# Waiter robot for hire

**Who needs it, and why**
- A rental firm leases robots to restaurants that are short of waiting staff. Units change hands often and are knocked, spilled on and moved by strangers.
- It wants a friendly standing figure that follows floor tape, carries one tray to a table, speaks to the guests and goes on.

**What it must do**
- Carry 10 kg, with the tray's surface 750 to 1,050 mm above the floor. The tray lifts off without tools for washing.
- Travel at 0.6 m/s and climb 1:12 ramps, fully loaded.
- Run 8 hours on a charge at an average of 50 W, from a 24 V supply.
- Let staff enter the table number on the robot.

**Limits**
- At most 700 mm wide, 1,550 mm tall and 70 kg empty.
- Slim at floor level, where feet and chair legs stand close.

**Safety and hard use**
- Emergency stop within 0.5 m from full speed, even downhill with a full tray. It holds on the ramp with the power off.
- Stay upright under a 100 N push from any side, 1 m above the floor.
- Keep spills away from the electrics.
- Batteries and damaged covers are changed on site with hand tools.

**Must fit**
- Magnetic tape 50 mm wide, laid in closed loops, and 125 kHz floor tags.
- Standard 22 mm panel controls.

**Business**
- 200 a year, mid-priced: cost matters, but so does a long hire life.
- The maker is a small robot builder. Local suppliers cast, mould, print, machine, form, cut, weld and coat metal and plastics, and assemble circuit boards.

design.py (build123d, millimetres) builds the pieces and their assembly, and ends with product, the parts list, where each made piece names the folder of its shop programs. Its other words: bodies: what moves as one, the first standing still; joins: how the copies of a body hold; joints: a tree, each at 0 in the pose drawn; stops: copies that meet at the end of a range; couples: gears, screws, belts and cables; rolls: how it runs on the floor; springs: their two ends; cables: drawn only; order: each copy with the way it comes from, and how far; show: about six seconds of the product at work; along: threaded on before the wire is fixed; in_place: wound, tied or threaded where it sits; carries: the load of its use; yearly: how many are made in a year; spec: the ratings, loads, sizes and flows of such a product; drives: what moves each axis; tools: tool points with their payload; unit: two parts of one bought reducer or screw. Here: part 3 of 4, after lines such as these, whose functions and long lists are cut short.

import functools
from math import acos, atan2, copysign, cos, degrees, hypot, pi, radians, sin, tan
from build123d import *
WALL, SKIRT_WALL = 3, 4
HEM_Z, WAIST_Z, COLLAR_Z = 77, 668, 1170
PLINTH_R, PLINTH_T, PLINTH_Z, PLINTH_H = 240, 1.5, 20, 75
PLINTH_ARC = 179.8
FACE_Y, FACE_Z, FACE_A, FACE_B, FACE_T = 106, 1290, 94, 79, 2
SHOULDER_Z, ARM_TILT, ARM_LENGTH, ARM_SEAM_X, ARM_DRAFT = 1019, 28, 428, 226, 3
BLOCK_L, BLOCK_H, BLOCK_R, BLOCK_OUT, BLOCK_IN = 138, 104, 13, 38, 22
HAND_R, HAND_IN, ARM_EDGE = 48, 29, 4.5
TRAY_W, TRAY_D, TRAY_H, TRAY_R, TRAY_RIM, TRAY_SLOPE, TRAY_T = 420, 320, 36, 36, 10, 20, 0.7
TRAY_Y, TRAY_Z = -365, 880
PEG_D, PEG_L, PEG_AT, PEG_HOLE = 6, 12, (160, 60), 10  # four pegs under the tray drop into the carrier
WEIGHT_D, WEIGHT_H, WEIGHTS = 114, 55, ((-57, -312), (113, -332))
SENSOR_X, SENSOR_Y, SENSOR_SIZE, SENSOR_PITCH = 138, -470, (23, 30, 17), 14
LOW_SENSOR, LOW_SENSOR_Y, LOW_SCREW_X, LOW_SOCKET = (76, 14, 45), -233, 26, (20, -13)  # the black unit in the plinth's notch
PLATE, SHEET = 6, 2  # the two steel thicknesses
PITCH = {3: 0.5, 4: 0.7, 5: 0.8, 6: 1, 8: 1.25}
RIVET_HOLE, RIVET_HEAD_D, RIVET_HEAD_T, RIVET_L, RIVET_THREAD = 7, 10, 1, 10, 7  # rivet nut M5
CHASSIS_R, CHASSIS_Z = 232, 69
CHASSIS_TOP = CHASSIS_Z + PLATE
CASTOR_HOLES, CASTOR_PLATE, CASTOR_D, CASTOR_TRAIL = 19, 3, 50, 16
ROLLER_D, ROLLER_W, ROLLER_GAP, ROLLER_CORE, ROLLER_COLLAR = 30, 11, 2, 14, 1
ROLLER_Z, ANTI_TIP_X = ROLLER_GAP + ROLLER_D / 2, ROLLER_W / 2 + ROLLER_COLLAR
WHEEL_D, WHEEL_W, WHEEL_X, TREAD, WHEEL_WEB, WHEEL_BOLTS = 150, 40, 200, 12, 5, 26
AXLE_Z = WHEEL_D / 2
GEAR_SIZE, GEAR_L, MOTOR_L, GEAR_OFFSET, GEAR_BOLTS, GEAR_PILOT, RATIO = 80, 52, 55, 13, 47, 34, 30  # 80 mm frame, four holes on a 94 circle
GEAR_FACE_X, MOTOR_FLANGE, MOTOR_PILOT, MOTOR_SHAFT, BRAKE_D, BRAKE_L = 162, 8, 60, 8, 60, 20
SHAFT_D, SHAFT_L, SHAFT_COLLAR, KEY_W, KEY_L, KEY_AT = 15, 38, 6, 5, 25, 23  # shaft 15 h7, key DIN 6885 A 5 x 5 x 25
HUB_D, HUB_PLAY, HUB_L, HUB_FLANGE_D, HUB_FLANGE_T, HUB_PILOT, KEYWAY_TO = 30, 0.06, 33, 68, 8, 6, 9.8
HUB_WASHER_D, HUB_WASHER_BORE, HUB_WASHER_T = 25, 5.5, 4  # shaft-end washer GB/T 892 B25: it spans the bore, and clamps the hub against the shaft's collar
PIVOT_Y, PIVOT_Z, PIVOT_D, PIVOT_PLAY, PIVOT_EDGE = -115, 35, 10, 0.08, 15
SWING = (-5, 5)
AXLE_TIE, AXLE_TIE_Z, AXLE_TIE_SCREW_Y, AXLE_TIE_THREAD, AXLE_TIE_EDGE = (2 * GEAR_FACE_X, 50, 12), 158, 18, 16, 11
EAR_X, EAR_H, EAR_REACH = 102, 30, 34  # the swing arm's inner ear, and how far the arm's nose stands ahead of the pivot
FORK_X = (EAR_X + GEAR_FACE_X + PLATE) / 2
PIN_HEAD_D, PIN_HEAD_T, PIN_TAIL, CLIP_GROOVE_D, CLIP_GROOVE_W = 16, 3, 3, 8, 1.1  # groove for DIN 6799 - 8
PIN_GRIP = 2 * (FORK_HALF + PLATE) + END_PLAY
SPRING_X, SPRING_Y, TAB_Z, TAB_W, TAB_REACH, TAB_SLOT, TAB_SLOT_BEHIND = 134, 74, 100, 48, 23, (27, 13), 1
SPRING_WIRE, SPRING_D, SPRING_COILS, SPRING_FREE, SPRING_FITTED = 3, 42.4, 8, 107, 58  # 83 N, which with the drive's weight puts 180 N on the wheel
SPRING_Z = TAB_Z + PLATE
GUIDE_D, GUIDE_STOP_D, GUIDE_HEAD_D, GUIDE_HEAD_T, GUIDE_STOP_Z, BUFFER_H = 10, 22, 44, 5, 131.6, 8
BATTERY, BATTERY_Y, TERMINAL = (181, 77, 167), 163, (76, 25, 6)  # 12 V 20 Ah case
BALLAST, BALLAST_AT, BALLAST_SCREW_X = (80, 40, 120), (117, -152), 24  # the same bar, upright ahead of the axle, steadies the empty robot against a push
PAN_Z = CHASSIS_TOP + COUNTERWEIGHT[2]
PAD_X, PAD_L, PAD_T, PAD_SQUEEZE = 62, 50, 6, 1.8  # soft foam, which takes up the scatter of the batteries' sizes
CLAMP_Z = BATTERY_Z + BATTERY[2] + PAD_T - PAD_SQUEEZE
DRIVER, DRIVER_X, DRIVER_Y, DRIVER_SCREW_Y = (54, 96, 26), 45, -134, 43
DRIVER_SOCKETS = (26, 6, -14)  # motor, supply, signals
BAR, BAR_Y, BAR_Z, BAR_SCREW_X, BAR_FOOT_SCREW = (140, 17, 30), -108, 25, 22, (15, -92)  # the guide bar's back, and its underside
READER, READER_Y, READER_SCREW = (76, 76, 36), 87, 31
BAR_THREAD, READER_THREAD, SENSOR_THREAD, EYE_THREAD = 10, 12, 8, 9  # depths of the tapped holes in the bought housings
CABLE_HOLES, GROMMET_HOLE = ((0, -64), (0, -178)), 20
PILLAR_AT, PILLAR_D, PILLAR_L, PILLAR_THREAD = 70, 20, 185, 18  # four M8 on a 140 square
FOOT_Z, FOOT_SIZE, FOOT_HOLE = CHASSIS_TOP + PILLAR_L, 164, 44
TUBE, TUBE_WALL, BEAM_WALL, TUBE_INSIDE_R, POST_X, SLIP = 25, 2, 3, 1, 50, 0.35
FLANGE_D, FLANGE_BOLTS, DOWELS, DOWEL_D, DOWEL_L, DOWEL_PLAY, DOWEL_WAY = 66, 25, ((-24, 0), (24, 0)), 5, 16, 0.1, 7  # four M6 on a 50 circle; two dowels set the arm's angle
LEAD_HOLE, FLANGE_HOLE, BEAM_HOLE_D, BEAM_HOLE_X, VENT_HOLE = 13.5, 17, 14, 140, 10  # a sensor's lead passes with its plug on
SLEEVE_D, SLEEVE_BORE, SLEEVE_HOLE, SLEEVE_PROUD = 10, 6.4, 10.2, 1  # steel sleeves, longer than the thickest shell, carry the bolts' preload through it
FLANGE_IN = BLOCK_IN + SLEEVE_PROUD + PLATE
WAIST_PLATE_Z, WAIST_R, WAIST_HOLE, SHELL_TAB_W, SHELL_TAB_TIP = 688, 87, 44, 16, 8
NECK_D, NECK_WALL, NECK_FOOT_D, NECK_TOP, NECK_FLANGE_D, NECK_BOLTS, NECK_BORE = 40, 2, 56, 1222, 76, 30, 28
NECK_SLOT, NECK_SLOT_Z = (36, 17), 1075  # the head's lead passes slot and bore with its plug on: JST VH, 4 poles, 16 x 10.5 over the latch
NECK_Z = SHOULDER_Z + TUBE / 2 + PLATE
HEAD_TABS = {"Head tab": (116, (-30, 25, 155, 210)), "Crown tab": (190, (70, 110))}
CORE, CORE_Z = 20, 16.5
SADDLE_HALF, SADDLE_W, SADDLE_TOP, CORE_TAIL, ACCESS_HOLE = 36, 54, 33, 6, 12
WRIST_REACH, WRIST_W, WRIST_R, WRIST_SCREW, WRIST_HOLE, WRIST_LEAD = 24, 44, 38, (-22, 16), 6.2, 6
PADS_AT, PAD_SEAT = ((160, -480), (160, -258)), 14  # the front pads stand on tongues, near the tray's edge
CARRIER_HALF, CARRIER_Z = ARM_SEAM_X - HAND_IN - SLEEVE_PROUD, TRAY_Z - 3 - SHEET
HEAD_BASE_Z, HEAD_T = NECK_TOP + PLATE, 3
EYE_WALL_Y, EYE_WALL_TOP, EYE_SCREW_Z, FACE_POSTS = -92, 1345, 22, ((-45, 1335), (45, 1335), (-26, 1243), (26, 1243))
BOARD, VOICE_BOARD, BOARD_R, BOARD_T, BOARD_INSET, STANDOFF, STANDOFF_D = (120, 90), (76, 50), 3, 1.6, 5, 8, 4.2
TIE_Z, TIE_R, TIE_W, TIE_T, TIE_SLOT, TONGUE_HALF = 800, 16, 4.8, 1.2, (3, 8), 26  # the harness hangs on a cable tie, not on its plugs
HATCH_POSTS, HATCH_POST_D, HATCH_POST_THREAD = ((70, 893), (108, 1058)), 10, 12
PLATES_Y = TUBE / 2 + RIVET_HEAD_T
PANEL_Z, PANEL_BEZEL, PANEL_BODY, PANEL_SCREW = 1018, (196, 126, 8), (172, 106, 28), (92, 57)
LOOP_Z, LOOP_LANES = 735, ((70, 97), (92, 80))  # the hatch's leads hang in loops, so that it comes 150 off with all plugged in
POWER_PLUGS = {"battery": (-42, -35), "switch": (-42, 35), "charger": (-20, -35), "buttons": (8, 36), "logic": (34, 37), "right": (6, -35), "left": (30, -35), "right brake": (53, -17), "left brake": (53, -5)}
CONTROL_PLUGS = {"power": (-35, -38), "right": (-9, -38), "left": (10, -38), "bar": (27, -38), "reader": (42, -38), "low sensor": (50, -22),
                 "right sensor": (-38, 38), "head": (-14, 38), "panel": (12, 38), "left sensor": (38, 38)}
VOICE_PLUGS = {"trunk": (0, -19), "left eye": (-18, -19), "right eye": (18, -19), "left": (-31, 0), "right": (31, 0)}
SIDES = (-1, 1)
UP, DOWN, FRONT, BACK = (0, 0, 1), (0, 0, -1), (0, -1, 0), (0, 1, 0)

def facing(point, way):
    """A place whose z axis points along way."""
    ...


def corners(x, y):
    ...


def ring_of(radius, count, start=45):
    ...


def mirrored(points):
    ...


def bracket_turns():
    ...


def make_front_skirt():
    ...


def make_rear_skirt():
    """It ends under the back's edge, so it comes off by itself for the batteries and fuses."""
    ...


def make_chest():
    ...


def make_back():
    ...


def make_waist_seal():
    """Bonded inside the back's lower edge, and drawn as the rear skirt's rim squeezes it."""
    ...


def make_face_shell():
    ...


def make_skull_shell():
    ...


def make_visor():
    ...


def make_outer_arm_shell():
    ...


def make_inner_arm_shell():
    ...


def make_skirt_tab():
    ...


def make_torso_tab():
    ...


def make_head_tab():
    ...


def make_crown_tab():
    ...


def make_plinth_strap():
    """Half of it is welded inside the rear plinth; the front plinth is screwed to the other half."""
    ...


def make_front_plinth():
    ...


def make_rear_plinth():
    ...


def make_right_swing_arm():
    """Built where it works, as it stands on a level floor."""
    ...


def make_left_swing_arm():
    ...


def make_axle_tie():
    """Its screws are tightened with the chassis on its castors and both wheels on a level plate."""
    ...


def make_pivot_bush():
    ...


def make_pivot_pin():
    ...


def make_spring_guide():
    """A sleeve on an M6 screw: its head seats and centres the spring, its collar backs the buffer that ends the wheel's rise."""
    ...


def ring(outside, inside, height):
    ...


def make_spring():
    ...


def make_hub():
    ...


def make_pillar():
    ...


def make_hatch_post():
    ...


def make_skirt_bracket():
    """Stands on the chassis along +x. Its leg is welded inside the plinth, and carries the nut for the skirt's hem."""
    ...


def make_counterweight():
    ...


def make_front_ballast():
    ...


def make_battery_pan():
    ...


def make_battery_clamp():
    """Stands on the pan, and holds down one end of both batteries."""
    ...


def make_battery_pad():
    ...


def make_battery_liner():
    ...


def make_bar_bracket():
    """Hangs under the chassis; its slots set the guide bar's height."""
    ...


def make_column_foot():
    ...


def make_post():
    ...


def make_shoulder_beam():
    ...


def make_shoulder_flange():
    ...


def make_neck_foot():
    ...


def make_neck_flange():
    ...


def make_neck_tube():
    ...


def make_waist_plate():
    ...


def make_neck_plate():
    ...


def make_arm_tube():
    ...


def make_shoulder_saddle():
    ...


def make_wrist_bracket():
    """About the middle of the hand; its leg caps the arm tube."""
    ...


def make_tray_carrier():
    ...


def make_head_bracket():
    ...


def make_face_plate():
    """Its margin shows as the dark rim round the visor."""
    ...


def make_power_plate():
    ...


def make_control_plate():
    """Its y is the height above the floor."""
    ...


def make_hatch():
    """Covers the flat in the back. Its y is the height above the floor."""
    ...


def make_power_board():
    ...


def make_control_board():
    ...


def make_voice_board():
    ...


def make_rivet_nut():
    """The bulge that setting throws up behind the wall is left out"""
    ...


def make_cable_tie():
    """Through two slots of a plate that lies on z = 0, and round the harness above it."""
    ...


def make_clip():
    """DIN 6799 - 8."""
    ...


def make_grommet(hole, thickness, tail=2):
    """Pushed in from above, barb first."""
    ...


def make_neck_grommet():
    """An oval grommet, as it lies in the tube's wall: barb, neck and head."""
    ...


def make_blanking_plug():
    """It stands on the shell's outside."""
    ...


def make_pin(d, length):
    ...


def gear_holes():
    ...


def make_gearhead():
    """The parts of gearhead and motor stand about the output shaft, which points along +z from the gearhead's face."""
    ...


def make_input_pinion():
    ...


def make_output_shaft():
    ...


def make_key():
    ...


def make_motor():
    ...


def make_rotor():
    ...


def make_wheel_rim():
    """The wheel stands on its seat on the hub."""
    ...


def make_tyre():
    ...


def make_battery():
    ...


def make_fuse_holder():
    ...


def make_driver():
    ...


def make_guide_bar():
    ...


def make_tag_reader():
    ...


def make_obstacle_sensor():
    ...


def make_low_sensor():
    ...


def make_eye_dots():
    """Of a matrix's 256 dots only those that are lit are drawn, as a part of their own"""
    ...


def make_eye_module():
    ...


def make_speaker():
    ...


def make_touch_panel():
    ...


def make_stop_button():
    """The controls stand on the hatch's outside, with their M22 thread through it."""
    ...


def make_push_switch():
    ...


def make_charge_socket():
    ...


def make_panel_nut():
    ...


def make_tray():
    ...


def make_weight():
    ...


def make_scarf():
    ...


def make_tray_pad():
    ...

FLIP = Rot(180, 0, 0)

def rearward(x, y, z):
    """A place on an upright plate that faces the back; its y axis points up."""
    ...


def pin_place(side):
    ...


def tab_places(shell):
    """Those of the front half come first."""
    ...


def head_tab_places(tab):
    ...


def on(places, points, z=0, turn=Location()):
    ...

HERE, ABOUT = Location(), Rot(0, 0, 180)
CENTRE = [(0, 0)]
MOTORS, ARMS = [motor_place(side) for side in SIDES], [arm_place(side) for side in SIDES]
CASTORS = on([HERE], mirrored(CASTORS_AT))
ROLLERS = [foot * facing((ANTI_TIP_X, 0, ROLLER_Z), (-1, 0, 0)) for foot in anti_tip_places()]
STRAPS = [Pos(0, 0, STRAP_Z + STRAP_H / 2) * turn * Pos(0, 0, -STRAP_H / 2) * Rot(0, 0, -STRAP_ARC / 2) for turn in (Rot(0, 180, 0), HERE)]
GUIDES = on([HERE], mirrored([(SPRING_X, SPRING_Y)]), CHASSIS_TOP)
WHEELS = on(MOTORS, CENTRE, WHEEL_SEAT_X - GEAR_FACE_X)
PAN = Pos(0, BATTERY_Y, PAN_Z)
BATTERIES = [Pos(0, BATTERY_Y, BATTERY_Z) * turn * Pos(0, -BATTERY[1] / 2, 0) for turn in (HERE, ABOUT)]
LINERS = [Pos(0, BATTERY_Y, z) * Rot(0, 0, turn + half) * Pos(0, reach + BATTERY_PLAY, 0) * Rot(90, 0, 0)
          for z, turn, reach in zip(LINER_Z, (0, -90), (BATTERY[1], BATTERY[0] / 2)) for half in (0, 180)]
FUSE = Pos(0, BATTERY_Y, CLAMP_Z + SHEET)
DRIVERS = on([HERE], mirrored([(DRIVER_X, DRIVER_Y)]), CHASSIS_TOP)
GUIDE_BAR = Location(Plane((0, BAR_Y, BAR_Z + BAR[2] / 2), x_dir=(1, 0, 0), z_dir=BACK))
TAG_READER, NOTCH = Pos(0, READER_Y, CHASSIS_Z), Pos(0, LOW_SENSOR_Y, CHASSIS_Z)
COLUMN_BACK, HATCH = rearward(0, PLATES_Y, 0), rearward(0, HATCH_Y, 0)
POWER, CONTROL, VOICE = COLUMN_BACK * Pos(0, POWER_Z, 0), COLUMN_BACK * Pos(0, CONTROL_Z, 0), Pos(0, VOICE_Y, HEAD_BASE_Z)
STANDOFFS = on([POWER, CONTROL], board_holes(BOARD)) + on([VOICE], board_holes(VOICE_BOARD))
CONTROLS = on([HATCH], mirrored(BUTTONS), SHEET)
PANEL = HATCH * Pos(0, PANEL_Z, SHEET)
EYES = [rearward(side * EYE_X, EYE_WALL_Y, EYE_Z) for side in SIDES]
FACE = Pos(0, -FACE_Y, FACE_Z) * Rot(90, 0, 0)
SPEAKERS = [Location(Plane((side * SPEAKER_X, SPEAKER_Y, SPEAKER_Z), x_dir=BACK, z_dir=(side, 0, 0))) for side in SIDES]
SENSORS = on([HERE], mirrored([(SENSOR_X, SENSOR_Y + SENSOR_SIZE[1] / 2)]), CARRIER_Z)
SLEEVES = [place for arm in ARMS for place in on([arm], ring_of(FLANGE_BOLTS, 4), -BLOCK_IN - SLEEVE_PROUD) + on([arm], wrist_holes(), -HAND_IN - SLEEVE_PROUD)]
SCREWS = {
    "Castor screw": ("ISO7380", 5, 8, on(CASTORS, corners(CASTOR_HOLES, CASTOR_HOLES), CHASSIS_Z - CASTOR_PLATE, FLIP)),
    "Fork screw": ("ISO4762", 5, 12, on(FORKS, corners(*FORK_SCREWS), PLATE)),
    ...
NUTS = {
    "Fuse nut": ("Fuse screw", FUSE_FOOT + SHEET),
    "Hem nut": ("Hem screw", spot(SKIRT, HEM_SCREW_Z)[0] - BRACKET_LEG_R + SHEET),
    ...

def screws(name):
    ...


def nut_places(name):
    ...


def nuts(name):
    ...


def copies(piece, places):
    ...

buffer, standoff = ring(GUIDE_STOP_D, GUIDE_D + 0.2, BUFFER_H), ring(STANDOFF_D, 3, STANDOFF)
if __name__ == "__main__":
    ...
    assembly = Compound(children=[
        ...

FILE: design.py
        HERE * make_left_swing_arm(),  # Left swing arm-1
        HERE * make_right_swing_arm(),  # Right swing arm-1
        Pos(0, 0, AXLE_TIE_Z) * make_axle_tie(),  # Axle tie-1
        *copies(make_pivot_bush(), [facing((side * x, PIVOT_Y, PIVOT_Z), (side * way, 0, 0)) for side in SIDES for x, way in ((EAR_X, 1), (GEAR_FACE_X + PLATE, -1))]),  # Pivot bush
        *copies(make_pivot_pin(), map(pin_place, SIDES)),  # Pivot pin
        *copies(make_clip(), on(map(pin_place, SIDES), CENTRE, PIN_GRIP + 0.05)),  # Pivot clip
        *copies(buffer, GUIDES + on(GUIDES, CENTRE, GUIDE_STOP_Z - BUFFER_H - CHASSIS_TOP)),  # Buffer
        *copies(make_spring(), on(GUIDES, CENTRE, SPRING_Z - CHASSIS_TOP)),  # Suspension spring
        *copies(make_spring_guide(), GUIDES),  # Spring guide
        *copies(make_gearhead(), MOTORS),  # Gearhead
        *copies(make_output_shaft(), MOTORS),  # Output shaft
        *copies(make_input_pinion(), MOTORS),  # Input pinion
        *copies(make_motor(), MOTORS),  # Motor
        *copies(make_rotor(), MOTORS),  # Rotor
        *copies(make_key(), MOTORS),  # Key
        *copies(make_hub(), on(MOTORS, CENTRE, SHAFT_COLLAR)),  # Hub
        *copies(ring(HUB_WASHER_D, HUB_WASHER_BORE, HUB_WASHER_T), on(MOTORS, CENTRE, SHAFT_COLLAR + HUB_L)),  # Hub washer
        *copies(make_wheel_rim(), WHEELS),  # Wheel rim
        *copies(make_tyre(), WHEELS),  # Tyre
        *copies(make_skirt_bracket(), [Rot(0, 0, turn) for turn in bracket_turns()]),  # Skirt bracket
        Pos(0, BATTERY_Y, CHASSIS_TOP) * make_counterweight(),  # Counterweight-1
        *copies(make_front_ballast(), on([HERE], mirrored([BALLAST_AT]), CHASSIS_TOP)),  # Front ballast
        PAN * make_battery_pan(),  # Battery pan-1
        *copies(make_battery(), BATTERIES),  # Battery
        *copies(make_battery_clamp(), on([PAN, PAN * ABOUT], CENTRE, SHEET)),  # Battery clamp
        *copies(make_battery_pad(), on([PAN, PAN * ABOUT], [(PAD_X, 0)], CLAMP_Z - PAD_T - PAN_Z)),  # Battery pad
        *copies(make_battery_liner(), LINERS),  # Battery liner
        FUSE * make_fuse_holder(),  # Main fuse-1
        *copies(make_driver(), DRIVERS),  # Motor driver
        HERE * make_bar_bracket(),  # Bar bracket-1
        GUIDE_BAR * make_guide_bar(),  # Guide bar-1
        TAG_READER * make_tag_reader(),  # Tag reader-1
        NOTCH * make_low_sensor(),  # Low sensor-1
        *copies(make_grommet(GROMMET_HOLE, PLATE), on([HERE], CABLE_HOLES, CHASSIS_Z)),  # Chassis grommet
        *copies(make_pillar(), on([HERE], corners(PILLAR_AT, PILLAR_AT), CHASSIS_TOP)),  # Pillar
        Pos(0, 0, FOOT_Z) * make_column_foot(),  # Column foot-1
        Pos(0, 0, FOOT_Z) * make_grommet(FOOT_HOLE, PLATE),  # Foot grommet-1
        *copies(make_post(), on([HERE], mirrored([(POST_X, 0)]), FOOT_Z + PLATE)),  # Post
        HERE * make_waist_plate(),  # Waist plate-1
        Pos(0, 0, WAIST_PLATE_Z - SHEET / 2) * make_grommet(WAIST_HOLE, SHEET),  # Waist grommet-1
        Pos(0, 0, SHOULDER_Z) * make_shoulder_beam(),  # Shoulder beam-1
        *copies(make_grommet(BEAM_HOLE_D, BEAM_WALL), [rearward(side * BEAM_HOLE_X, TUBE / 2 - BEAM_WALL, SHOULDER_Z) for side in SIDES]),  # Beam grommet
        *copies(make_shoulder_flange(), on(ARMS, CENTRE, -FLANGE_IN)),  # Shoulder flange
        *copies(make_pin(DOWEL_D, DOWEL_L), on(ARMS, DOWELS, -FLANGE_IN)),  # Shoulder dowel
        Pos(0, 0, NECK_Z - PLATE) * make_neck_foot(),  # Neck foot-1
        Pos(0, 0, NECK_Z) * make_neck_tube(),  # Neck tube-1
        Pos(0, 0, NECK_SLOT_Z) * make_neck_grommet(),  # Neck grommet-1
        HERE * make_neck_plate(),  # Neck plate-1
        Pos(0, 0, NECK_TOP) * make_neck_flange(),  # Neck flange-1
        *copies(make_rivet_nut(), on(SCREWS["Plate screw"][3], CENTRE, -SHEET - RIVET_HEAD_T)),  # Rivet nut
        POWER * make_power_plate(),  # Power plate-1
        COLUMN_BACK * make_control_plate(),  # Control plate-1
        COLUMN_BACK * Pos(0, TIE_Z, 0) * make_cable_tie(),  # Cable tie-1
        *copies(standoff, STANDOFFS),  # Board standoff
        POWER * Pos(0, 0, STANDOFF) * make_power_board(),  # Power board-1
        CONTROL * Pos(0, 0, STANDOFF) * make_control_board(),  # Control board-1
        VOICE * Pos(0, 0, STANDOFF) * make_voice_board(),  # Voice board-1
        *copies(make_hatch_post(), on([COLUMN_BACK], mirrored(HATCH_POSTS), SHEET)),  # Hatch post
        *copies(make_arm_tube(), on(ARMS, CENTRE, CORE_Z)),  # Arm tube
        *copies(make_grommet(LEAD_HOLE, TUBE_WALL), on(ARMS, [(0, 0), (ARM_LENGTH + WRIST_LEAD, 0)], CORE_Z - CORE / 2 + TUBE_WALL, FLIP)),  # Arm grommet
        *copies(make_grommet(LEAD_HOLE, PLATE + WALL, FLANGE_IN - BLOCK_IN), on(ARMS, CENTRE, -BLOCK_IN)),  # Shoulder grommet
        *copies(make_grommet(LEAD_HOLE, PLATE + WALL), on(ARMS, [(ARM_LENGTH + WRIST_LEAD, 0)], -HAND_IN)),  # Wrist grommet
        *copies(make_shoulder_saddle(), ARMS),  # Shoulder saddle

        *copies(make_wrist_bracket(), on(ARMS, [(ARM_LENGTH, 0)])),  # Wrist bracket
        *copies(make_inner_arm_shell(), on(ARMS, CENTRE, 0, FLIP)),  # Inner arm shell
        *copies(make_outer_arm_shell(), ARMS),  # Outer arm shell
        *copies(ring(SLEEVE_D, SLEEVE_BORE, WALL + SLEEVE_PROUD), SLEEVES),  # Arm sleeve
        *copies(make_blanking_plug(), on(ARMS, ring_of(FLANGE_BOLTS, 4), BLOCK_OUT)),  # Blanking plug
        HERE * make_tray_carrier(),  # Tray carrier-1
        *copies(make_tray_pad(), on([HERE], mirrored(PADS_AT), CARRIER_Z + SHEET, FLIP)),  # Tray pad
        *copies(make_obstacle_sensor(), SENSORS),  # Obstacle sensor
        Pos(0, TRAY_Y, TRAY_Z) * make_tray(),  # Tray-1
        *copies(make_pin(PEG_D, PEG_L), on([Pos(0, TRAY_Y, TRAY_Z)], corners(*PEG_AT), -PEG_L)),  # Tray peg
        *copies(make_weight(), on([HERE], WEIGHTS, TRAY_Z + TRAY_T)),  # Test weight
        Pos(0, 0, PLINTH_Z) * Rot(0, 0, (180 - PLINTH_ARC) / 2) * make_rear_plinth(),  # Rear plinth-1
        Pos(0, 0, PLINTH_Z) * Rot(0, 0, 180 + (180 - PLINTH_ARC) / 2) * make_front_plinth(),  # Front plinth-1
        *copies(make_plinth_strap(), STRAPS),  # Plinth strap
        HERE * make_rear_skirt(),  # Rear skirt-1
        ABOUT * make_front_skirt(),  # Front skirt-1
        *copies(make_skirt_tab(), tab_places("skirt")),  # Skirt tab
        HERE * make_back(),  # Back-1
        HERE * make_waist_seal(),  # Waist seal-1
        ABOUT * make_chest(),  # Chest-1
        *copies(make_torso_tab(), tab_places("torso")),  # Torso tab
        HATCH * make_hatch(),  # Hatch-1
        PANEL * make_touch_panel(),  # Touch panel-1
        CONTROLS[0] * make_stop_button(),  # Stop button-1
        CONTROLS[1] * make_push_switch(),  # Main switch-1
        CONTROLS[2] * make_charge_socket(),  # Charge socket-1
        CONTROLS[3] * make_push_switch(),  # Release button-1
        *copies(make_panel_nut(), on(CONTROLS, CENTRE, -SHEET, FLIP)),  # Panel nut
        HERE * make_head_bracket(),  # Head bracket-1
        Pos(0, 0, NECK_TOP) * make_grommet(NECK_BORE, PLATE + HEAD_T),  # Head grommet-1
        *copies(make_eye_module(), EYES),  # Eye module
        *copies(make_eye_dots(), EYES),  # Eye LEDs
        *copies(make_speaker(), SPEAKERS),  # Speaker
        FACE * make_face_plate(),  # Face plate-1
        *copies(ring(STANDOFF_D, 3, FACE_Y + FACE_T + EYE_WALL_Y), [rearward(x, -FACE_Y - FACE_T, z) for x, z in FACE_POSTS]),  # Face standoff
        FACE * Pos(0, 0, FACE_T) * make_visor(),  # Visor-1
        ABOUT * make_face_shell(),  # Face shell-1
        HERE * make_skull_shell(),  # Skull shell-1
        *copies(make_head_tab(), head_tab_places("Head tab")),  # Head tab
        *copies(make_crown_tab(), head_tab_places("Crown tab")),  # Crown tab
        HERE * make_scarf(),  # Scarf-1
        *screws("Castor screw"),  # Castor screw
        *screws("Fork screw"),  # Fork screw
        *screws("Gearhead screw"),  # Gearhead screw
        *screws("Motor screw"),  # Motor screw
        *screws("Hub screw"),  # Hub screw
        *screws("Wheel screw"),  # Wheel screw
        *screws("Guide screw"),  # Guide screw
        *screws("Pillar screw"),  # Pillar screw
        *screws("Bracket screw"),  # Bracket screw
        *screws("Anti-tip screw"),  # Anti-tip screw
        *screws("Axle tie screw"),  # Axle tie screw
        *screws("Plinth screw"),  # Plinth screw
        *screws("Counterweight screw"),  # Counterweight screw
        *screws("Pan screw"),  # Pan screw
        *screws("Clamp screw"),  # Clamp screw
        *screws("Fuse screw"),  # Fuse screw
        *screws("Driver screw"),  # Driver screw
        *screws("Bar screw"),  # Bar screw
        *screws("Bar foot screw"),  # Bar foot screw
        *screws("Reader screw"),  # Reader screw
        *screws("Plate screw"),  # Plate screw
        *screws("Board screw"),  # Board screw
        *screws("Post screw"),  # Post screw
        *screws("Shoulder screw"),  # Shoulder screw
        *screws("Wrist screw"),  # Wrist screw
        *screws("Sensor screw"),  # Sensor screw
        *screws("Low sensor screw"),  # Low sensor screw
        *screws("Hem screw"),  # Hem screw
        *screws("Skirt screw"),  # Skirt screw
        *screws("Torso screw"),  # Torso screw
        *screws("Collar screw"),  # Collar screw
        *screws("Neck screw"),  # Neck screw
        *screws("Eye screw"),  # Eye screw
        *screws("Face screw"),  # Face screw
        *screws("Speaker screw"),  # Speaker screw
        *screws("Skull screw"),  # Skull screw
        *screws("Seam screw"),  # Seam screw
        *screws("Panel screw"),  # Panel screw
        *screws("Hatch screw"),  # Hatch screw
        *nuts("Fuse nut"),  # Fuse nut
        *nuts("Hem nut"),  # Hem nut
        *nuts("Skirt nut"),  # Skirt nut
        *nuts("Torso nut"),  # Torso nut
        *nuts("Collar nut"),  # Collar nut
        *nuts("Speaker nut"),  # Speaker nut
        *nuts("Skull nut"),  # Skull nut
        *nuts("Seam nut"),  # Seam nut
        *nuts("Plinth nut"),  # Plinth nut
    ])


# ---------------------------------------------------------------- the product
STEEL, SHEET_STEEL, ALLOY, STAINLESS = "mild steel S235", "steel DC01", "aluminium 5052-H32", "stainless steel 304"
WHITE, FRAME_GREY = "#f4f4f4 paint", "#4a4e54 paint"
MOTOR, GEARBOX = "brushless motor 24 V 60 W 3000 rpm with Hall sensors and spring-applied brake 0.2 N m, 80 mm frame", "spur gearbox 30:1, 80 mm frame, two sealed ball bearings, lip seal"
CASTOR, WHEEL, MATRIX = f"swivel castor {CASTOR_D} mm with ball race, trail {CASTOR_TRAIL}, 40 kg", "wheel 150 x 40, polyurethane on aluminium", "LED dot matrix module 16 x 16, red, 5 V 1 W"
ROLLER = f"polyurethane-tyred ball bearing roller {ROLLER_D} x {ROLLER_W} with M6 stud, 40 kg"
HANDS = ("left", "right")  # as seen from the front


def made(name, material, finish, folder=None):
    return {name: {"folder": folder or name.lower().replace(" ", "_"), "material": material, "finish": finish}}


def bought(name, what, finish, material, grams, **more):
    return {name: {"bought": what, "finish": finish, "material": material, "grams": grams, **more}}


def grommet(where, hole, thickness, grams):
    return bought(f"{where} grommet", f"rubber grommet for hole {hole}, plate {thickness}", "black rubber", "rubber", grams)


def tapped(d, points, start, end):
    return [{"male": False, "d": d, "pitch": PITCH[d], "from": [x, y, start], "to": [x, y, end]} for x, y in points]


def named(name, *numbers):
    return [f"{name}-{k}" for k in numbers]


def half_of(name, k, count):
    """The k-th run of count copies."""
    return named(name, *range(k * count + 1, (k + 1) * count + 1))


def put(names, way, travel):
    return [{"put": names, "from": [round(v, 4) for v in way], "travel": travel}]


def along_axes(name, places, numbers, travel):
    """Steps that put copies in along their own axes, one for each way that they point."""
    ways = {}
    for k in numbers or range(1, len(places) + 1):
        ways.setdefault(tuple(round(v, 4) + 0.0 for v in places[k - 1].z_axis.direction), []).append(f"{name}-{k}")
    return [step for way, names in ways.items() for step in put(names, way, travel)]


def drive_in(name, numbers=None, travel=0):
    _, d, length, places = SCREWS[name]
    return along_axes(name, places, numbers, max(travel, length + d))


def clinch(name, numbers=None):
    return along_axes(name, nut_places(name), numbers, 6)


def screw_piece(name, kind, d, length):
    if kind != "flanged":
        return {name: {"bought": f"{kind} M{d}x{length}"}}
    thread = {"male": True, "d": d, "pitch": PITCH[d], "from": [0, 0, 0], "to": [0, 0, -length]}
    return bought(name, f"flanged button screw ISO 7380-2 M{d} x {length}, head painted", WHITE, "steel", 1.5, threads=[thread])


def aside(group, steps, way, travel):
    """What is built aside, and then fitted as one."""
    return [{"group": group, "steps": steps}, *put([f"@{group}"], way, travel)]


def drive_unit(k):
    n, side, hand = k + 1, SIDES[k], HANDS[k]
    out, inward = (side, 0, 0), (-side, 0, 0)
    return aside(f"{hand} drive", [
        {"put": [f"{hand.title()} swing arm-1"]}, *put(named("Pivot bush", 2 * n - 1), inward, 12), *put(named("Pivot bush", 2 * n), out, 12),
        *put([f"Pivot fork-{n}"], UP, 50), *put([f"Pivot pin-{n}"], out, 100), *put([f"Pivot clip-{n}"], DOWN, 30),
        *put([f"{part}-{n}" for part in ("Gearhead", "Output shaft", "Input pinion")], inward, 110), *drive_in("Gearhead screw", range(4 * k + 1, 4 * k + 5)),
        *put([f"Motor-{n}", f"Rotor-{n}"], inward, 40), *drive_in("Motor screw", range(4 * k + 1, 4 * k + 5)),
        *put([f"Key-{n}"], UP, 60), *put([f"Hub-{n}"], out, 40), *put([f"Hub washer-{n}"], out, 10), *drive_in("Hub screw", [n]),
        *put([f"Wheel rim-{n}", f"Tyre-{n}"], out, 45), *drive_in("Wheel screw", range(4 * k + 1, 4 * k + 5)),
    ], out, 260) + drive_in("Fork screw", range(4 * k + 1, 4 * k + 5)) + put([f"Suspension spring-{n}"], UP, 70) + aside(
        f"{hand} guide", [{"put": [f"Spring guide-{n}"]}, *put([f"Buffer-{n + 2}"], DOWN, 60)], UP, 100)


def anti_tip(n):
    roller = put([f"Roller stud-{n}", f"Roller-{n}"], ROLLERS[n - 1].z_axis.direction, 12)
    return aside(f"anti-tip {n}", [{"put": [f"Anti-tip foot-{n}"]}, *roller], DOWN, 20)


def with_nuts(piece, nut, numbers, way, travel):
    """A piece that takes its clinch nuts before it is fitted."""
    return aside(piece.lower().replace("-", " "), [{"put": [piece]}, *clinch(nut, numbers)], way, travel)


def plinth(half, k, way):
    brackets = [step for n in range(4 * k + 1, 4 * k + 5) for step in with_nuts(f"Skirt bracket-{n}", "Hem nut", [n], UP, 30)]
    straps = [step for n in (1, 2) if half == "rear" for step in with_nuts(f"Plinth strap-{n}", "Plinth nut", [2 * n - 1, 2 * n], (-SIDES[n - 1], 0, 0), 20)]
    return aside(f"{half} plinth", [{"put": [f"{half.title()} plinth-1"]}, *brackets, *straps], way, 260)


def arm(k):
    n, side = k + 1, SIDES[k]
    along, across = ARMS[k].x_axis.direction, list(ARMS[k].y_axis.direction * 50)
    out, inward = (side, 0, 0), (-side, 0, 0)
    return put(half_of("Shoulder dowel", k, 2), out, 20) + aside(f"{HANDS[k]} arm", [
        {"put": [f"Arm tube-{n}"]}, *put([f"Shoulder saddle-{n}"], -along, 100), *put([f"Wrist bracket-{n}"], along, 70),
        {"put": [f"Shoulder grommet-{n}", f"Wrist grommet-{n}"], "path": [[16.2 * side, 0, 0], across]}, {"put": half_of("Arm grommet", k, 2), "path": [[-7 * side, 0, 0], across]},
        *put([f"Inner arm shell-{n}"], inward, 40), *put([f"Outer arm shell-{n}"], out, 40), *put(half_of("Arm sleeve", k, 6), inward, 10),
    ], out, 30) + drive_in("Shoulder screw", range(4 * k + 1, 4 * k + 5), 70) + put(half_of("Blanking plug", k, 4), out, 10)


def board_on_plate(name, k):
    return [{"put": [f"{name} plate-1"]}, *put(half_of("Board standoff", k, 4), FRONT, 15), *put([f"{name} board-1"], BACK, 20), *drive_in("Board screw", range(4 * k + 1, 4 * k + 5))]


def lead(d, colour, *points, riding=0):
    """A cable along straight runs, with bends of 3.5 diameters' radius between them. Its last few stations may ride on the cradle."""
    points = [Vector(p) for p in points]
    ways = [(b - a).normalized() for a, b in zip(points, points[1:])]
    through = [(points[0], ways[0])]
    for point, before, after in zip(points[1:], ways, ways[1:]):
        reach = 3.5 * d * tan(radians(before.get_angle(after)) / 2)
        through += [(point - before * reach, before), (point + after * reach, after)]
    through = [(p, w) for k, (p, w) in enumerate(through) if k == 0 or (p - through[k - 1][0]).length > 2]
    stations = [["frame", [round(v, 2) for v in p], [round(v, 3) for v in w]] for p, w in [*through, (points[-1], ways[-1])]]
    for station in stations[len(stations) - riding:]:
        station[0] = "cradle"
    return {"d": d, "finish": f"{colour} rubber", "through": stations}


def at(place, x=0, y=0, z=0):
    return (place * Pos(x, y, z)).position


def plug(board, plugs, name, rise):
    """A socket's mouth, and a point that stands off the board above it."""
    return [at(board, *plugs[name], STANDOFF + BOARD_T + z) for z in (4, rise)]


def level(point, z):
    return Vector(point.X, point.Y, z)


def waist(k):
    """A cable's way down through the cable tie and the waist grommet."""
    x, y = [*ring_of(12, 9, 90), (0, 0)][k]
    tied = y + PLATES_Y + SHEET + TIE_R
    return [Vector(x, tied, TIE_Z + 16), Vector(x, tied, TIE_Z - 20), Vector(x, y, WAIST_PLATE_Z + 30), Vector(x, y, WAIST_Z - 50)]


def from_control(name, k):
    mouth, clear = plug(CONTROL, CONTROL_PLUGS, name, 28)
    return [mouth, clear, level(clear, 870), *waist(k)]


def from_hatch(control, depth, k):
    """From a control's back, in a loop that hangs beside the column, and up again to the cable tie."""
    back, (lane_x, lane_y) = at(CONTROLS[control], z=-depth), LOOP_LANES[control // 2]
    lane, tie = Vector(copysign(lane_x, back.X), lane_y, LOOP_Z), waist(k)
    rise = Vector(copysign(62, back.X), 42, LOOP_Z)
    return [back, Vector(back.X, lane_y - 12, back.Z), level(lane, back.Z - 60), lane, rise, level(rise, TIE_Z + 50), level(tie[0], TIE_Z + 50), *tie[1:]]


def to_power(name, shift=0):
    mouth, clear = (point + Vector(shift, 0, 0) for point in plug(POWER, POWER_PLUGS, name, 36))
    return [level(clear, 510), clear, mouth]


def terminal(battery, pole, rise=0):
    return at(BATTERIES[battery], pole * TERMINAL[0], -TERMINAL[1], BATTERY[2] + TERMINAL[2] + rise)


def drive_leads(k):
    side, hand = SIDES[k], HANDS[k]
    mouth, clear = plug(POWER, POWER_PLUGS, hand, 36)
    motor, supply, signal = (at(DRIVERS[k], 0, y, DRIVER[2]) for y in DRIVER_SOCKETS)
    socket = at(MOTORS[k], GEAR_OFFSET + GEAR_SIZE / 2 + 2, 0, 14 - GEAR_L - MOTOR_L) + Vector(0, -11, 0)
    brake = at(MOTORS[k], GEAR_OFFSET + BRAKE_D / 2 + 3, 0, -GEAR_L - MOTOR_L - BRAKE_L / 2) + Vector(0, -5, 0)
    plugged, over = plug(POWER, POWER_PLUGS, f"{hand} brake", 24)
    ahead = Vector(side * 26, -52, brake.Z)  # in front of the axle tie
    between = Vector(side * 18, 0, FOOT_Z + 30)  # the way between the posts
    return [lead(6, "black", mouth, clear, level(clear, between.Z), between, level(supply, between.Z), supply),
            lead(4, "grey", *from_control(hand, 5 - k), level(between, FOOT_Z + 140), level(signal, FOOT_Z + 70), signal),
            lead(6, "black", motor, level(motor, socket.Z + 8), Vector(motor.X, -45, socket.Z + 8), socket + Vector(0, -20, 0), socket, riding=5),
            lead(3, "orange", plugged, over, level(over, FOOT_Z + 44 + 6 * k), (side * 6, over.Y, FOOT_Z + 44 + 6 * k), (side * 10, 6, FOOT_Z + 20), (side * 10, 6, FOOT_Z - 30),
                 level(ahead, AXLE_TIE_Z + 30), ahead, brake + Vector(0, -22, 0), brake, riding=7)]


def sensor_lead(k):
    side, wrist = SIDES[k], ARM_LENGTH + WRIST_LEAD
    socket = at(SENSORS[k], 0, SENSOR_SIZE[1] / 2 + 3, -9)
    return lead(2.8, "black", *plug(CONTROL, CONTROL_PLUGS, f"{HANDS[k]} sensor", 28), (side * BEAM_HOLE_X, 50, SHOULDER_Z), (side * BEAM_HOLE_X, 0, SHOULDER_Z),
                at(ARMS[k], z=CORE_Z), at(ARMS[k], wrist, 0, CORE_Z), at(ARMS[k], wrist, 0, -HAND_IN - 14), socket + Vector(0, 70, 0), socket)


def head_leads(k):
    return [lead(3, "grey", *plug(VOICE, VOICE_PLUGS, f"{HANDS[k]} eye", 42), at(EYES[k], z=45), at(EYES[k], z=6)),
            lead(2.5, "red", *plug(VOICE, VOICE_PLUGS, HANDS[k], 34), at(SPEAKERS[k], z=-45), at(SPEAKERS[k], z=-20))]


def battery_leads():
    (plus, minus), fuse_in, fuse_out = ([p + Vector(dx, 0, 0) for p in plug(POWER, POWER_PLUGS, "battery", 60)] for dx in (-3.6, 3.6)), at(FUSE, 24, 0, 18), at(FUSE, -24, 0, 18)
    return [lead(4, "red", terminal(0, 1), level(terminal(0, 1), fuse_in.Z), (TERMINAL[0], BATTERY_Y, fuse_in.Z), fuse_in),
            lead(4, "red", fuse_out, fuse_out + Vector(-26, 0, 0), level(fuse_out + Vector(-26, 0, 0), plus[0].Z), *plus[::-1]),
            lead(4, "blue", terminal(0, -1), terminal(0, -1, 20), terminal(1, 1, 20), terminal(1, 1)),
            lead(4, "black", terminal(1, -1), terminal(1, -1, 20), (TERMINAL[0], BATTERY_Y, minus[0].Z), *minus[::-1])]


SEAM_PIECES = [piece for tab, (_, turns) in HEAD_TABS.items() for piece in half_of(tab, 0, len(turns))]
M22 = [{"male": True, "d": 22, "pitch": 1, "from": [0, 0, 0], "to": [0, 0, -14]}]
BAR_SOCKET, READER_SOCKET = at(GUIDE_BAR, BAR_SCREW_X + 17, 0, 4), at(TAG_READER, 0, -READER[1] / 2 - 4, -22)
NOTCH_SOCKET, PANEL_PLUG = at(NOTCH, LOW_SOCKET[0], LOW_SENSOR[1] / 2 + 3, LOW_SOCKET[1]), plug(CONTROL, CONTROL_PLUGS, "panel", 36)
COLUMN_WELDS = [("Post-1", "Column foot-1"), ("Post-2", "Column foot-1"), ("Post-1", "Waist plate-1"), ("Post-2", "Waist plate-1"), ("Post-1", "Shoulder beam-1"), ("Post-2", "Shoulder beam-1"),
                ("Shoulder flange-1", "Shoulder beam-1"), ("Shoulder flange-2", "Shoulder beam-1"), ("Neck foot-1", "Shoulder beam-1"), ("Neck tube-1", "Neck foot-1"),
                ("Neck plate-1", "Neck tube-1"), ("Neck flange-1", "Neck tube-1")]

product = {
    "name": "Tape-guided waitress robot",
    "yearly": 200,
    "pieces": {
        **made("Chassis", STEEL, FRAME_GREY), **made("Pivot fork", STEEL, "zinc steel"), **made("Left swing arm", STEEL, "zinc steel"), **made("Right swing arm", STEEL, "zinc steel"),
        **made("Pivot bush", "phosphor bronze", "bronze"), **made("Pivot pin", "steel C45", "steel"), **made("Spring guide", "free-cutting steel 11SMnPb30", "zinc steel"),
        **made("Suspension spring", "spring steel", "blackened steel"), **made("Hub", "steel C45", "zinc steel"), **made("Skirt bracket", SHEET_STEEL, WHITE),
        **made("Counterweight", STEEL, FRAME_GREY), **made("Front ballast", STEEL, FRAME_GREY), **made("Anti-tip foot", STEEL, "zinc steel", "anti_tip_foot"), **made("Axle tie", "aluminium 6061-T6", "aluminium"),
        **made("Battery pan", SHEET_STEEL, FRAME_GREY), **made("Battery clamp", SHEET_STEEL, FRAME_GREY), **made("Battery pad", "foam", "black rubber"),
        **made("Battery liner", "foam", "black rubber"), **made("Waist seal", "foam", "black rubber"), **made("Bar bracket", ALLOY, "aluminium"), **made("Pillar", "aluminium 6061-T6", "aluminium"), **made("Hatch post", "aluminium 6061-T6", "aluminium"),
        **{name: piece for part in ("Column foot", "Post", "Waist plate", "Shoulder beam", "Shoulder flange", "Neck foot", "Neck tube", "Neck plate", "Neck flange", "Arm tube", "Shoulder saddle", "Wrist bracket")
           for name, piece in made(part, STEEL, FRAME_GREY).items()},
        **made("Power plate", SHEET_STEEL, "zinc steel"), **made("Control plate", SHEET_STEEL, "zinc steel"), **made("Head bracket", ALLOY, "aluminium"), **made("Tray carrier", STAINLESS, "stainless steel"),
        **made("Power board", "FR4", "green plastic"), **made("Control board", "FR4", "green plastic"), **made("Voice board", "FR4", "green plastic"),
        **made("Front plinth", SHEET_STEEL, WHITE), **made("Rear plinth", SHEET_STEEL, WHITE), **made("Plinth strap", SHEET_STEEL, WHITE), **made("Hatch", ALLOY, WHITE), **made("Face plate", ALLOY, "#242220 paint"),
        **made("Front skirt", "ABS", "#a3408f paint"), **made("Rear skirt", "ABS", WHITE), **made("Chest", "ABS", WHITE), **made("Back", "ABS", WHITE),
        **made("Face shell", "ABS", WHITE), **made("Skull shell", "ABS", WHITE), **made("Inner arm shell", "ABS", WHITE), **made("Outer arm shell", "ABS", WHITE),
        **made("Skirt tab", "ABS", "white plastic"), **made("Torso tab", "ABS", "white plastic"), **made("Visor", "acrylic", "#141414 clear"),
        **made("Head tab", SHEET_STEEL, "zinc steel"), **made("Crown tab", SHEET_STEEL, "zinc steel"),
        **bought("Castor plate", CASTOR, "zinc steel", "steel", 90), **bought("Castor fork", CASTOR, "zinc steel", "steel", 95), **bought("Castor wheel", CASTOR, "grey plastic", "polyurethane", 50),
        **bought("Roller stud", ROLLER, "steel", "steel", 16, threads=[{"male": True, "d": 6, "pitch": PITCH[6], "from": [0, 0, 0], "to": [0, 0, -PLATE - 2]}]),
        **bought("Roller", ROLLER, "grey plastic", "polyurethane", 14),
        **bought("Gearhead", GEARBOX, "aluminium", "aluminium", 700, threads=tapped(5, gear_holes(), 0, -14) + tapped(5, gear_holes(), -GEAR_L, 14 - GEAR_L)),
        **bought("Input pinion", GEARBOX, "steel", "steel", 20),
        **bought("Output shaft", GEARBOX, "steel", "steel", 240, threads=tapped(5, CENTRE, SHAFT_L, SHAFT_L - 16)),
        **bought("Motor", MOTOR, "black paint", "aluminium", 1100), **bought("Rotor", MOTOR, "steel", "steel", 300),
        **bought("Key", "parallel key DIN 6885 A 5 x 5 x 25", "steel", "steel", 5), **bought("Hub washer", f"shaft-end washer {HUB_WASHER_BORE} x {HUB_WASHER_D} x {HUB_WASHER_T}, GB/T 892", "zinc steel", "steel", 15),
        **bought("Wheel rim", WHEEL, "aluminium", "aluminium", 420), **bought("Tyre", WHEEL, "grey rubber", "polyurethane", 240),
        **bought("Buffer", f"rubber buffer ring {GUIDE_STOP_D} x {GUIDE_D} x {BUFFER_H}, 80 Shore A", "black rubber", "rubber", 3),
        **bought("Battery", "sealed lead-acid battery 12 V 20 Ah, 181 x 77 x 167", "#26282b plastic", "ABS", 6000),
        **bought("Main fuse", "fuse holder with blade fuse 20 A 32 V", "black plastic", "PA6", 35),
        **bought("Motor driver", "brushless motor driver 24 V 5 A, 8 A peak, with electric braking", "black paint", "aluminium", 160),
        **bought("Guide bar", "magnetic guide sensor, 16 points, 12 V 0.6 W, RS-485", "black plastic", "ABS", 150, threads=tapped(4, mirrored([(BAR_SCREW_X, 0)]), 0, -BAR_THREAD)),
        **bought("Tag reader", "RFID reader 125 kHz, 12 V 1 W, RS-485", "black plastic", "ABS", 180, threads=tapped(4, corners(READER_SCREW, READER_SCREW), 0, -READER_THREAD)),
        **bought("Obstacle sensor", "infrared obstacle sensor 12 V 0.3 W", "#8c1424 plastic", "PC", 20, threads=tapped(3, mirrored([(SENSOR_PITCH / 2, 0)]), 0, -SENSOR_THREAD)),
        **bought("Low sensor", "ultrasonic obstacle sensor 12 V 0.3 W", "black plastic", "ABS", 60, threads=tapped(3, mirrored([(LOW_SCREW_X, 0)]), 0, -SENSOR_THREAD)),
        **bought("Touch panel", "touch panel 7 inch, 12 V 4 W, RS-485", "black plastic", "ABS", 550, threads=tapped(3, corners(*PANEL_SCREW), 0, PANEL_BEZEL[2] - 1)),
        **bought("Stop button", "emergency stop button M22, latching, normally closed, 24 V 3 A", "red plastic", "PA6", 45, threads=M22),
        **bought("Main switch", "latching push switch M22, 24 V 20 A", "stainless steel", "stainless steel", 50, threads=M22),
        **bought("Release button", "momentary push button M22, normally open, 24 V 3 A", "stainless steel", "stainless steel", 40, threads=M22),
        **bought("Charge socket", "charging socket M22, 3 poles with shrouded sleeves, 30 V 5 A", "nickel", "brass", 35, threads=M22),
        **bought("Panel nut", "panel nut M22 x 1", "nickel", "brass", 8, threads=[{"male": False, "d": 22, "pitch": 1, "from": [0, 0, 0], "to": [0, 0, 4]}]),
        **bought("Eye module", MATRIX, "#5a5258 plastic", "PC", 45, threads=tapped(3, [(0, side * EYE_SCREW_Z) for side in SIDES], 0, -EYE_THREAD)), **bought("Eye LEDs", MATRIX, "#ff2848 plastic", "PC", 5),
        **bought("Speaker", "loudspeaker 52 mm, 8 ohm 2 W", "black paint", "steel", 65),
        **grommet("Chassis", GROMMET_HOLE, PLATE, 2), **grommet("Foot", FOOT_HOLE, PLATE, 5), **grommet("Waist", WAIST_HOLE, SHEET, 4),
        **grommet("Beam", BEAM_HOLE_D, BEAM_WALL, 1), **grommet("Arm", LEAD_HOLE, TUBE_WALL, 1),
        **bought("Neck grommet", f"oval rubber grommet for slot {NECK_SLOT[0]} x {NECK_SLOT[1]}, plate {NECK_WALL}", "black rubber", "rubber", 2),
        **bought("Shoulder grommet", f"sleeved rubber grommet for hole {LEAD_HOLE}, plate {PLATE + WALL}", "black rubber", "rubber", 1),
        **grommet("Wrist", LEAD_HOLE, PLATE + WALL, 1), **grommet("Head", NECK_BORE, PLATE + HEAD_T, 2),
        **bought("Cable tie", "cable tie 4.8 x 200", "black plastic", "PA6", 1), **bought("Arm sleeve", f"spacer sleeve {SLEEVE_D} x {SLEEVE_BORE} x {WALL + SLEEVE_PROUD}", "zinc steel", "steel", 1),
        **bought("Blanking plug", f"blanking grommet for hole {ACCESS_HOLE}, plate {WALL}", "#f4f4f4 rubber", "rubber", 0.5),
        **bought("Rivet nut", "rivet nut M5, flat head, knurled, grip 0.5 to 3", "zinc steel", "steel", 2, threads=tapped(5, CENTRE, RIVET_THREAD - RIVET_L, -RIVET_L)),
        **bought("Tray", f"stainless serving tray {TRAY_W} x {TRAY_D} x {TRAY_H} with rolled rim", "chrome", "stainless steel", 880),
        **bought("Tray peg", f"weld pin ISO 13918 UT {PEG_D} x {PEG_L}", "stainless steel", "stainless steel 304", 3),
        **bought("Scarf", "polyester neck scarf 500 x 500", "#c81e50 fabric", "fabric", 30),
        **bought("Test weight", "steel test weight, wrapped in tape", "black plastic", "steel", 4400, prop=True),
        "Pivot clip": {"bought": f"DIN6799 {CLIP_GROOVE_D}"}, "Tray pad": {"bought": "FOOT 20x3"}, "Shoulder dowel": {"bought": f"ISO2338 {DOWEL_D}x{DOWEL_L}"},
        "Board standoff": {"bought": f"STANDOFF M3x{STANDOFF}"}, "Face standoff": {"bought": f"STANDOFF M3x{FACE_Y + FACE_T + EYE_WALL_Y}"},
        # The screws of the running gear, the pillars and the arms are set with medium thread locker, which no join names
        **{name: piece for screw, (kind, d, length, _) in SCREWS.items() for name, piece in screw_piece(screw, kind, d, length).items()},
        **{name: {"bought": f"CLINCH M{SCREWS[screw][1]}"} for name, (screw, _) in NUTS.items()},
    },
    "bodies": {
        "frame": ["Chassis-1"],
        "cradle": ["Axle tie-1", *half_of("Axle tie screw", 0, 4), "Left swing arm-1", "Right swing arm-1", *half_of("Gearhead", 0, 2), *half_of("Motor", 0, 2),
                   *half_of("Pivot bush", 0, 4), *half_of("Gearhead screw", 0, 8), *half_of("Motor screw", 0, 8)],
        **{f"{hand} wheel": [f"{part}-{k + 1}" for part in ("Output shaft", "Key", "Hub", "Hub washer", "Hub screw", "Wheel rim", "Tyre")] + half_of("Wheel screw", k, 4) for k, hand in enumerate(HANDS)},
        **{f"{hand} rotor": [f"Rotor-{k + 1}", f"Input pinion-{k + 1}"] for k, hand in enumerate(HANDS)},
        **{f"castor fork {n}": [f"Castor fork-{n}"] for n in range(1, 5)}, **{f"castor wheel {n}": [f"Castor wheel-{n}"] for n in range(1, 5)},
        **{f"roller {n}": [f"Roller-{n}"] for n in range(1, len(ROLLERS) + 1)},
    },
    "joins": [
        *[[a, b, "weld"] for a, b in COLUMN_WELDS],  # MIG fillets, in a fixture
        *[[f"Arm tube-{n}", f"{part}-{n}", "weld"] for n in (1, 2) for part in ("Shoulder saddle", "Wrist bracket")],
        *[[bracket, f"{half} plinth-1", "weld"] for k, half in enumerate(("Rear", "Front")) for bracket in half_of("Skirt bracket", k, 4)],
        *[[strap, "Rear plinth-1", "weld"] for strap in half_of("Plinth strap", 0, 2)],  # spot welds
        *[[peg, "Tray-1", "weld"] for peg in half_of("Tray peg", 0, 4)],  # shot on by capacitor discharge
        *[[dowel, f"Shoulder flange-{k + 1}", "press"] for k in (0, 1) for dowel in half_of("Shoulder dowel", k, 2)],
        *[[bush, f"{hand.title()} swing arm-1", "press"] for k, hand in enumerate(HANDS) for bush in half_of("Pivot bush", k, 2)],
        *[[f"Hem nut-{n}", f"Skirt bracket-{n}", "press"] for n in range(1, 9)], *[[f"Fuse nut-{3 - n}", f"Battery clamp-{n}", "press"] for n in (1, 2)],
        *[[nut, plate, "press"] for name, plate, count in (("Skirt", "Waist plate-1", 4), ("Torso", "Waist plate-1", 4), ("Collar", "Neck plate-1", 4), ("Speaker", "Head bracket-1", 4), ("Skull", "Head bracket-1", 2))
          for nut in half_of(f"{name} nut", 0, count)],
        *[[nut, f"Plinth strap-{k + 1}", "press"] for k in (0, 1) for nut in half_of("Plinth nut", k, 2)], *[[f"Seam nut-{n}", tab, "press"] for n, tab in enumerate(SEAM_PIECES, 1)],
        *[[f"Rivet nut-{n}", tube, "press"] for n, tube in enumerate(3 * ["Post-2", "Post-1"] + 2 * ["Shoulder beam-1"], 1)],
        *[[post, plate, "press"] for k, plate in enumerate(("Power plate-1", "Control plate-1", "Head bracket-1")) for post in half_of("Board standoff", k, 4)],
        *[[post, "Face plate-1", "press"] for post in half_of("Face standoff", 0, 4)],
        *[[f"Inner arm shell-{n}", f"Outer arm shell-{n}", "glue"] for n in (1, 2)],  # solvent cement; the seam is filled before painting
        *[[f"Inner arm shell-{k + 1}", part, "glue"] for k in (0, 1) for part in (f"Shoulder saddle-{k + 1}", f"Wrist bracket-{k + 1}", *half_of("Arm sleeve", k, 6))],
        *[[f"{tab} tab-{n}", f"{shell}-1", "glue"] for tab, shells in (("Skirt", 4 * ["Front skirt"] + 2 * ["Rear skirt"]), ("Torso", 2 * ["Chest"] + 2 * ["Back"]))
          for n, shell in enumerate(shells, 1)],
        *[[tab, "Face shell-1", "glue"] for tab in SEAM_PIECES],  # methacrylate, which fills the gap
        ["Waist seal-1", "Back-1", "glue"], ["Face plate-1", "Face shell-1", "glue"], ["Visor-1", "Face plate-1", "glue"],  # polyurethane, which stays elastic
        *[[f"Buffer-{n}", seat, "glue"] for n, seat in enumerate(2 * ["Chassis-1"] + named("Spring guide", 1, 2), 1)],
        *[[f"Battery pad-{n}", f"Battery clamp-{n}", "glue"] for n in (1, 2)], *[[pad, "Tray carrier-1", "glue"] for pad in half_of("Tray pad", 0, 4)],
        *[[f"Battery liner-{n}", seat, "glue"] for n, seat in enumerate(2 * ["Battery pan-1"] + named("Battery clamp", 1, 2), 1)],
        *[["Tray-1", pad, "rests"] for pad in half_of("Tray pad", 0, 4)], *[[weight, "Tray-1", "rests"] for weight in named("Test weight", 1, 2)],
        ["Scarf-1", "Chest-1", "rests"], ["Scarf-1", "Back-1", "rests"],  # it is knotted round the neck, too
        ["Cable tie-1", "Control plate-1", "tie"],
    ],
    "joints": [
        {"name": "suspension", "type": "hinge", "on": "frame", "moves": "cradle", "at": [FORK_X, PIVOT_Y, PIVOT_Z], "axis": [1, 0, 0], "range": list(SWING)},
        *[{"name": f"{hand} wheel", "type": "hinge", "on": "cradle", "moves": f"{hand} wheel", "at": [side * WHEEL_X, 0, AXLE_Z], "axis": [1, 0, 0]} for side, hand in zip(SIDES, HANDS)],
        *[{"name": f"{hand} rotor", "type": "hinge", "on": "cradle", "moves": f"{hand} rotor", "at": [side * (GEAR_FACE_X - GEAR_L), 0, AXLE_Z + GEAR_OFFSET], "axis": [1, 0, 0]} for side, hand in zip(SIDES, HANDS)],
        *[{"name": f"castor swivel {n}", "type": "hinge", "on": "frame", "moves": f"castor fork {n}", "at": list(at(castor, z=CHASSIS_Z - 10)), "axis": [0, 0, 1]} for n, castor in enumerate(CASTORS, 1)],
        *[{"name": f"castor wheel {n}", "type": "hinge", "on": f"castor fork {n}", "moves": f"castor wheel {n}", "at": list(at(castor, 0, CASTOR_TRAIL, CASTOR_D / 2)), "axis": [1, 0, 0]} for n, castor in enumerate(CASTORS, 1)],
        *[{"name": f"roller {n}", "type": "hinge", "on": "frame", "moves": f"roller {n}", "at": list(at(roller, z=ANTI_TIP_X)), "axis": [1, 0, 0]} for n, roller in enumerate(ROLLERS, 1)],
    ],
    "stops": [{"joint": "suspension", "at": end, "between": [f"{hand.title()} swing arm-1", f"Buffer-{k + first}"]} for k, hand in enumerate(HANDS) for end, first in zip(SWING, (1, 3))],
    "springs": [{"copy": f"Suspension spring-{k + 1}", "from": ["cradle", [side * SPRING_X, SPRING_Y, SPRING_Z]], "to": ["frame", [side * SPRING_X, SPRING_Y, SPRING_Z + SPRING_FITTED]]} for k, side in enumerate(SIDES)],
    "couples": [{"follows": f"{hand} rotor", "drive": f"{hand} wheel", "ratio": RATIO, "between": [f"Input pinion-{k + 1}", f"Output shaft-{k + 1}"], "unit": True} for k, hand in enumerate(HANDS)],

    # 0.19 N m x 30 x 0.75 for the gearbox = 4.3 N m; 3000 rpm / 30 = 600 degrees a second, or 0.78 m/s, but the drivers hold the wheels to 459, or 0.6 m/s
    # Each brake holds 0.2 N m x 30 = 6 N m at its wheel, more than its motor's rated torque: 160 N together, against 62 N on a 1:12 ramp with a full tray.
    # Once closed, they stop the loaded robot from 0.6 m/s in 0.11 m on the level, and in 0.18 m down that ramp.
    "drives": [{"joint": f"{hand} wheel", "by": [f"Motor-{k + 1}", f"Rotor-{k + 1}"], "rated": 4.3, "peak": 6, "speed": 459, "brake": True} for k, hand in enumerate(HANDS)],
    "rolls": {"along": [0, -1, 0], "wheels": [*[[f"{hand} wheel", f"Tyre-{k + 1}"] for k, hand in enumerate(HANDS)], *[[f"castor wheel {n}", f"Castor wheel-{n}"] for n in range(1, 5)]]},
    # With a full tray the drive wheels carry 360 N, the front castors 288 and the rear 102. A hard stop or a shove that lifts one pair of castors ends on the anti-tip rollers.
    "tools": [{"on": "Tray-1", "at": [0, TRAY_Y, TRAY_Z], "payload_kg": 10}],
    "carries": [{"on": ["Tray-1"], "newtons": 98}],
    # Rails
    #   24 V battery: two 12 V 20 Ah in series, main fuse 20 A, 2.5 mm2 to the power board, and from there through the main switch. The charging socket feeds it through F3, 5 A;
    #     the charger's plug ties the socket's third pole to minus, which drops both relays whether the charger is on or not.
    #   24 V drive: F1 15 A and the relays K1 and K2 in series on the power board, 2 x 5 A peak, 1.5 mm2 to each driver. The stop button lies in both coils' circuit, and the controller calls each by itself.
    #     With K1 in, the drivers' capacitors charge through K2's resting contact, the resettable fuse F4 and 22 ohm; K2 follows only if the rail is up within half a second. With both out the rail is dead.
    #   24 V brakes, 2 x 0.21 A: through the stop button and a transistor that switches with K2's coil, so they close on a stop, on charge and with the power off, even if a relay sticks.
    #     The release button opens them while it is held, for pushing the robot by hand.
    #   12 V, 1 A: F2 and U1 on the power board; through the control board to guide bar, tag reader, touch panel and the three obstacle sensors.
    #   5 V, 2 A: F2 and U2 on the power board; control board, voice board and eye modules.
    # Loads and inputs
    #   Each motor with its Hall sensors: its own driver, by one cable; the driver takes speed, direction and brake from the control board and returns pulses. It brakes electrically in service.
    #   Each holding brake: its own lead from the power board, through the column's foot. Sockets that carry different things are of different kinds or sizes; the buttons have the only Micro-Fit plug.
    #   Guide bar, tag reader, touch panel: RS-485 on the control board. Obstacle sensors: three inputs there; those under the tray by cables inside the beam and the arm tubes.
    #   Stop button: both relays' coils and the brakes on the power board, which reports the button, the drive rail and a stuck relay to the controller.
    #   Speakers and eyes: voice board, which the head cable reaches through the neck.
    # The order leaves the cables out: they are drawn through the grommets before the tie and the shells go on
    "cables": [
        *battery_leads(), *drive_leads(0), *drive_leads(1), sensor_lead(0), sensor_lead(1), *head_leads(0), *head_leads(1),
        lead(7, "black", *from_hatch(1, 44, 1), *to_power("switch")), lead(6, "black", *from_hatch(2, 24, 0), *to_power("charger")),
        lead(4, "yellow", *from_hatch(0, 44, 8), *to_power("buttons", 2.5)), lead(4, "blue", *from_hatch(3, 44, 2), *to_power("buttons", -2.5)), lead(5, "grey", *from_control("power", 7), *to_power("logic")),
        lead(4, "grey", *from_control("bar", 9), (4, -8, 460), (4, -8, 220), (3, CABLE_HOLES[0][1], 175), (3, CABLE_HOLES[0][1], BAR_SOCKET.Z), BAR_SOCKET + Vector(0, 36, 0), BAR_SOCKET),
        lead(4, "grey", *from_control("reader", 3), (-4, -8, 460), (-4, -8, 220), (-3, CABLE_HOLES[0][1], 175), (-3, CABLE_HOLES[0][1], READER_SOCKET.Z), READER_SOCKET + Vector(0, -30, 0), READER_SOCKET),
        lead(3, "black", *from_control("low sensor", 6), (0, -14, 460), (0, -14, 240), (*CABLE_HOLES[1], 120), (*CABLE_HOLES[1], NOTCH_SOCKET.Z), NOTCH_SOCKET + Vector(0, 22, 0), NOTCH_SOCKET),
        lead(5, "grey", *PANEL_PLUG, level(PANEL_PLUG[1], 880), level(at(PANEL, z=-60), 880), at(PANEL, z=-60), at(PANEL, z=-PANEL_BODY[2] - 6)),
        lead(5, "grey", *plug(CONTROL, CONTROL_PLUGS, "head", 36), (0, 58, NECK_SLOT_Z), (0, 0, NECK_SLOT_Z), (0, 0, HEAD_BASE_Z + 52), *plug(VOICE, VOICE_PLUGS, "trunk", 42)[::-1]),
    ],
    "order": [
        {"put": ["Chassis-1"]}, *put(named("Chassis grommet", 1, 2), UP, 20),
        *[step for n in range(1, 5) for step in put([f"Castor {part}-{n}" for part in ("plate", "fork", "wheel")], DOWN, 20)], *drive_in("Castor screw", travel=80),
        *aside("guide bar", [{"put": ["Bar bracket-1"]}, *put(["Guide bar-1"], FRONT, 20), *drive_in("Bar screw")], DOWN, 20), *drive_in("Bar foot screw"),
        *put(["Tag reader-1"], DOWN, 20), *drive_in("Reader screw"), *put(["Low sensor-1"], DOWN, 20), *drive_in("Low sensor screw"),
        *[step for n in range(1, len(ROLLERS) + 1) for step in anti_tip(n)], *drive_in("Anti-tip screw", travel=70),
        *put(["Counterweight-1"], UP, 20), *put(named("Front ballast", 1, 2), UP, 20), *drive_in("Counterweight screw"), *put(["Battery pan-1"], UP, 20), *drive_in("Pan screw"), *along_axes("Battery liner", LINERS, (1, 2), 10),
        *put(named("Buffer", 1, 2), UP, 20), *drive_unit(0), *drive_unit(1), *drive_in("Guide screw"),
        *put(["Axle tie-1"], UP, 30), *drive_in("Axle tie screw"), *put(named("Motor driver", 1, 2), UP, 50), *drive_in("Driver screw"),
        *put(half_of("Pillar", 0, 4), UP, 100), *drive_in("Pillar screw", range(1, 5)), *plinth("rear", 0, BACK), *plinth("front", 1, FRONT), *drive_in("Bracket screw"), *drive_in("Plinth screw"),
        {"group": "waist plate", "steps": [{"put": ["Waist plate-1"]}, *clinch("Skirt nut"), *clinch("Torso nut")]}, {"group": "neck plate", "steps": [{"put": ["Neck plate-1"]}, *clinch("Collar nut")]},
        *aside("column", [
            {"put": ["Column foot-1"]}, *put(named("Post", 1, 2), UP, 20), *put(["@waist plate"], UP, 400), *put(["Shoulder beam-1"], UP, 20),
            *put(["Shoulder flange-1"], (-1, 0, 0), 20), *put(["Shoulder flange-2"], (1, 0, 0), 20),
            *put(["Neck foot-1"], UP, 20), *put(["Neck tube-1"], UP, 20), *put(["@neck plate"], UP, 100), *put(["Neck flange-1"], UP, 20), *put(half_of("Rivet nut", 0, 8), BACK, 20),
        ], UP, 50), *drive_in("Pillar screw", range(5, 9)),
        *put(["Foot grommet-1", "Waist grommet-1"], UP, 20), *put(["Beam grommet-1", "Beam grommet-2", "Neck grommet-1"], BACK, 20),
        *put(["Battery-1"], UP, 40), *put(["Battery-2"], UP, 40),
        *[step for n in (1, 2) for step in aside(f"clamp {n}", [{"put": [f"Battery clamp-{n}"]}, *clinch("Fuse nut", [3 - n]), *put([f"Battery pad-{n}"], DOWN, 20), *along_axes("Battery liner", LINERS, [n + 2], 10)], UP, 220)],
        *drive_in("Clamp screw"), *put(["Main fuse-1"], UP, 20), *drive_in("Fuse screw"),
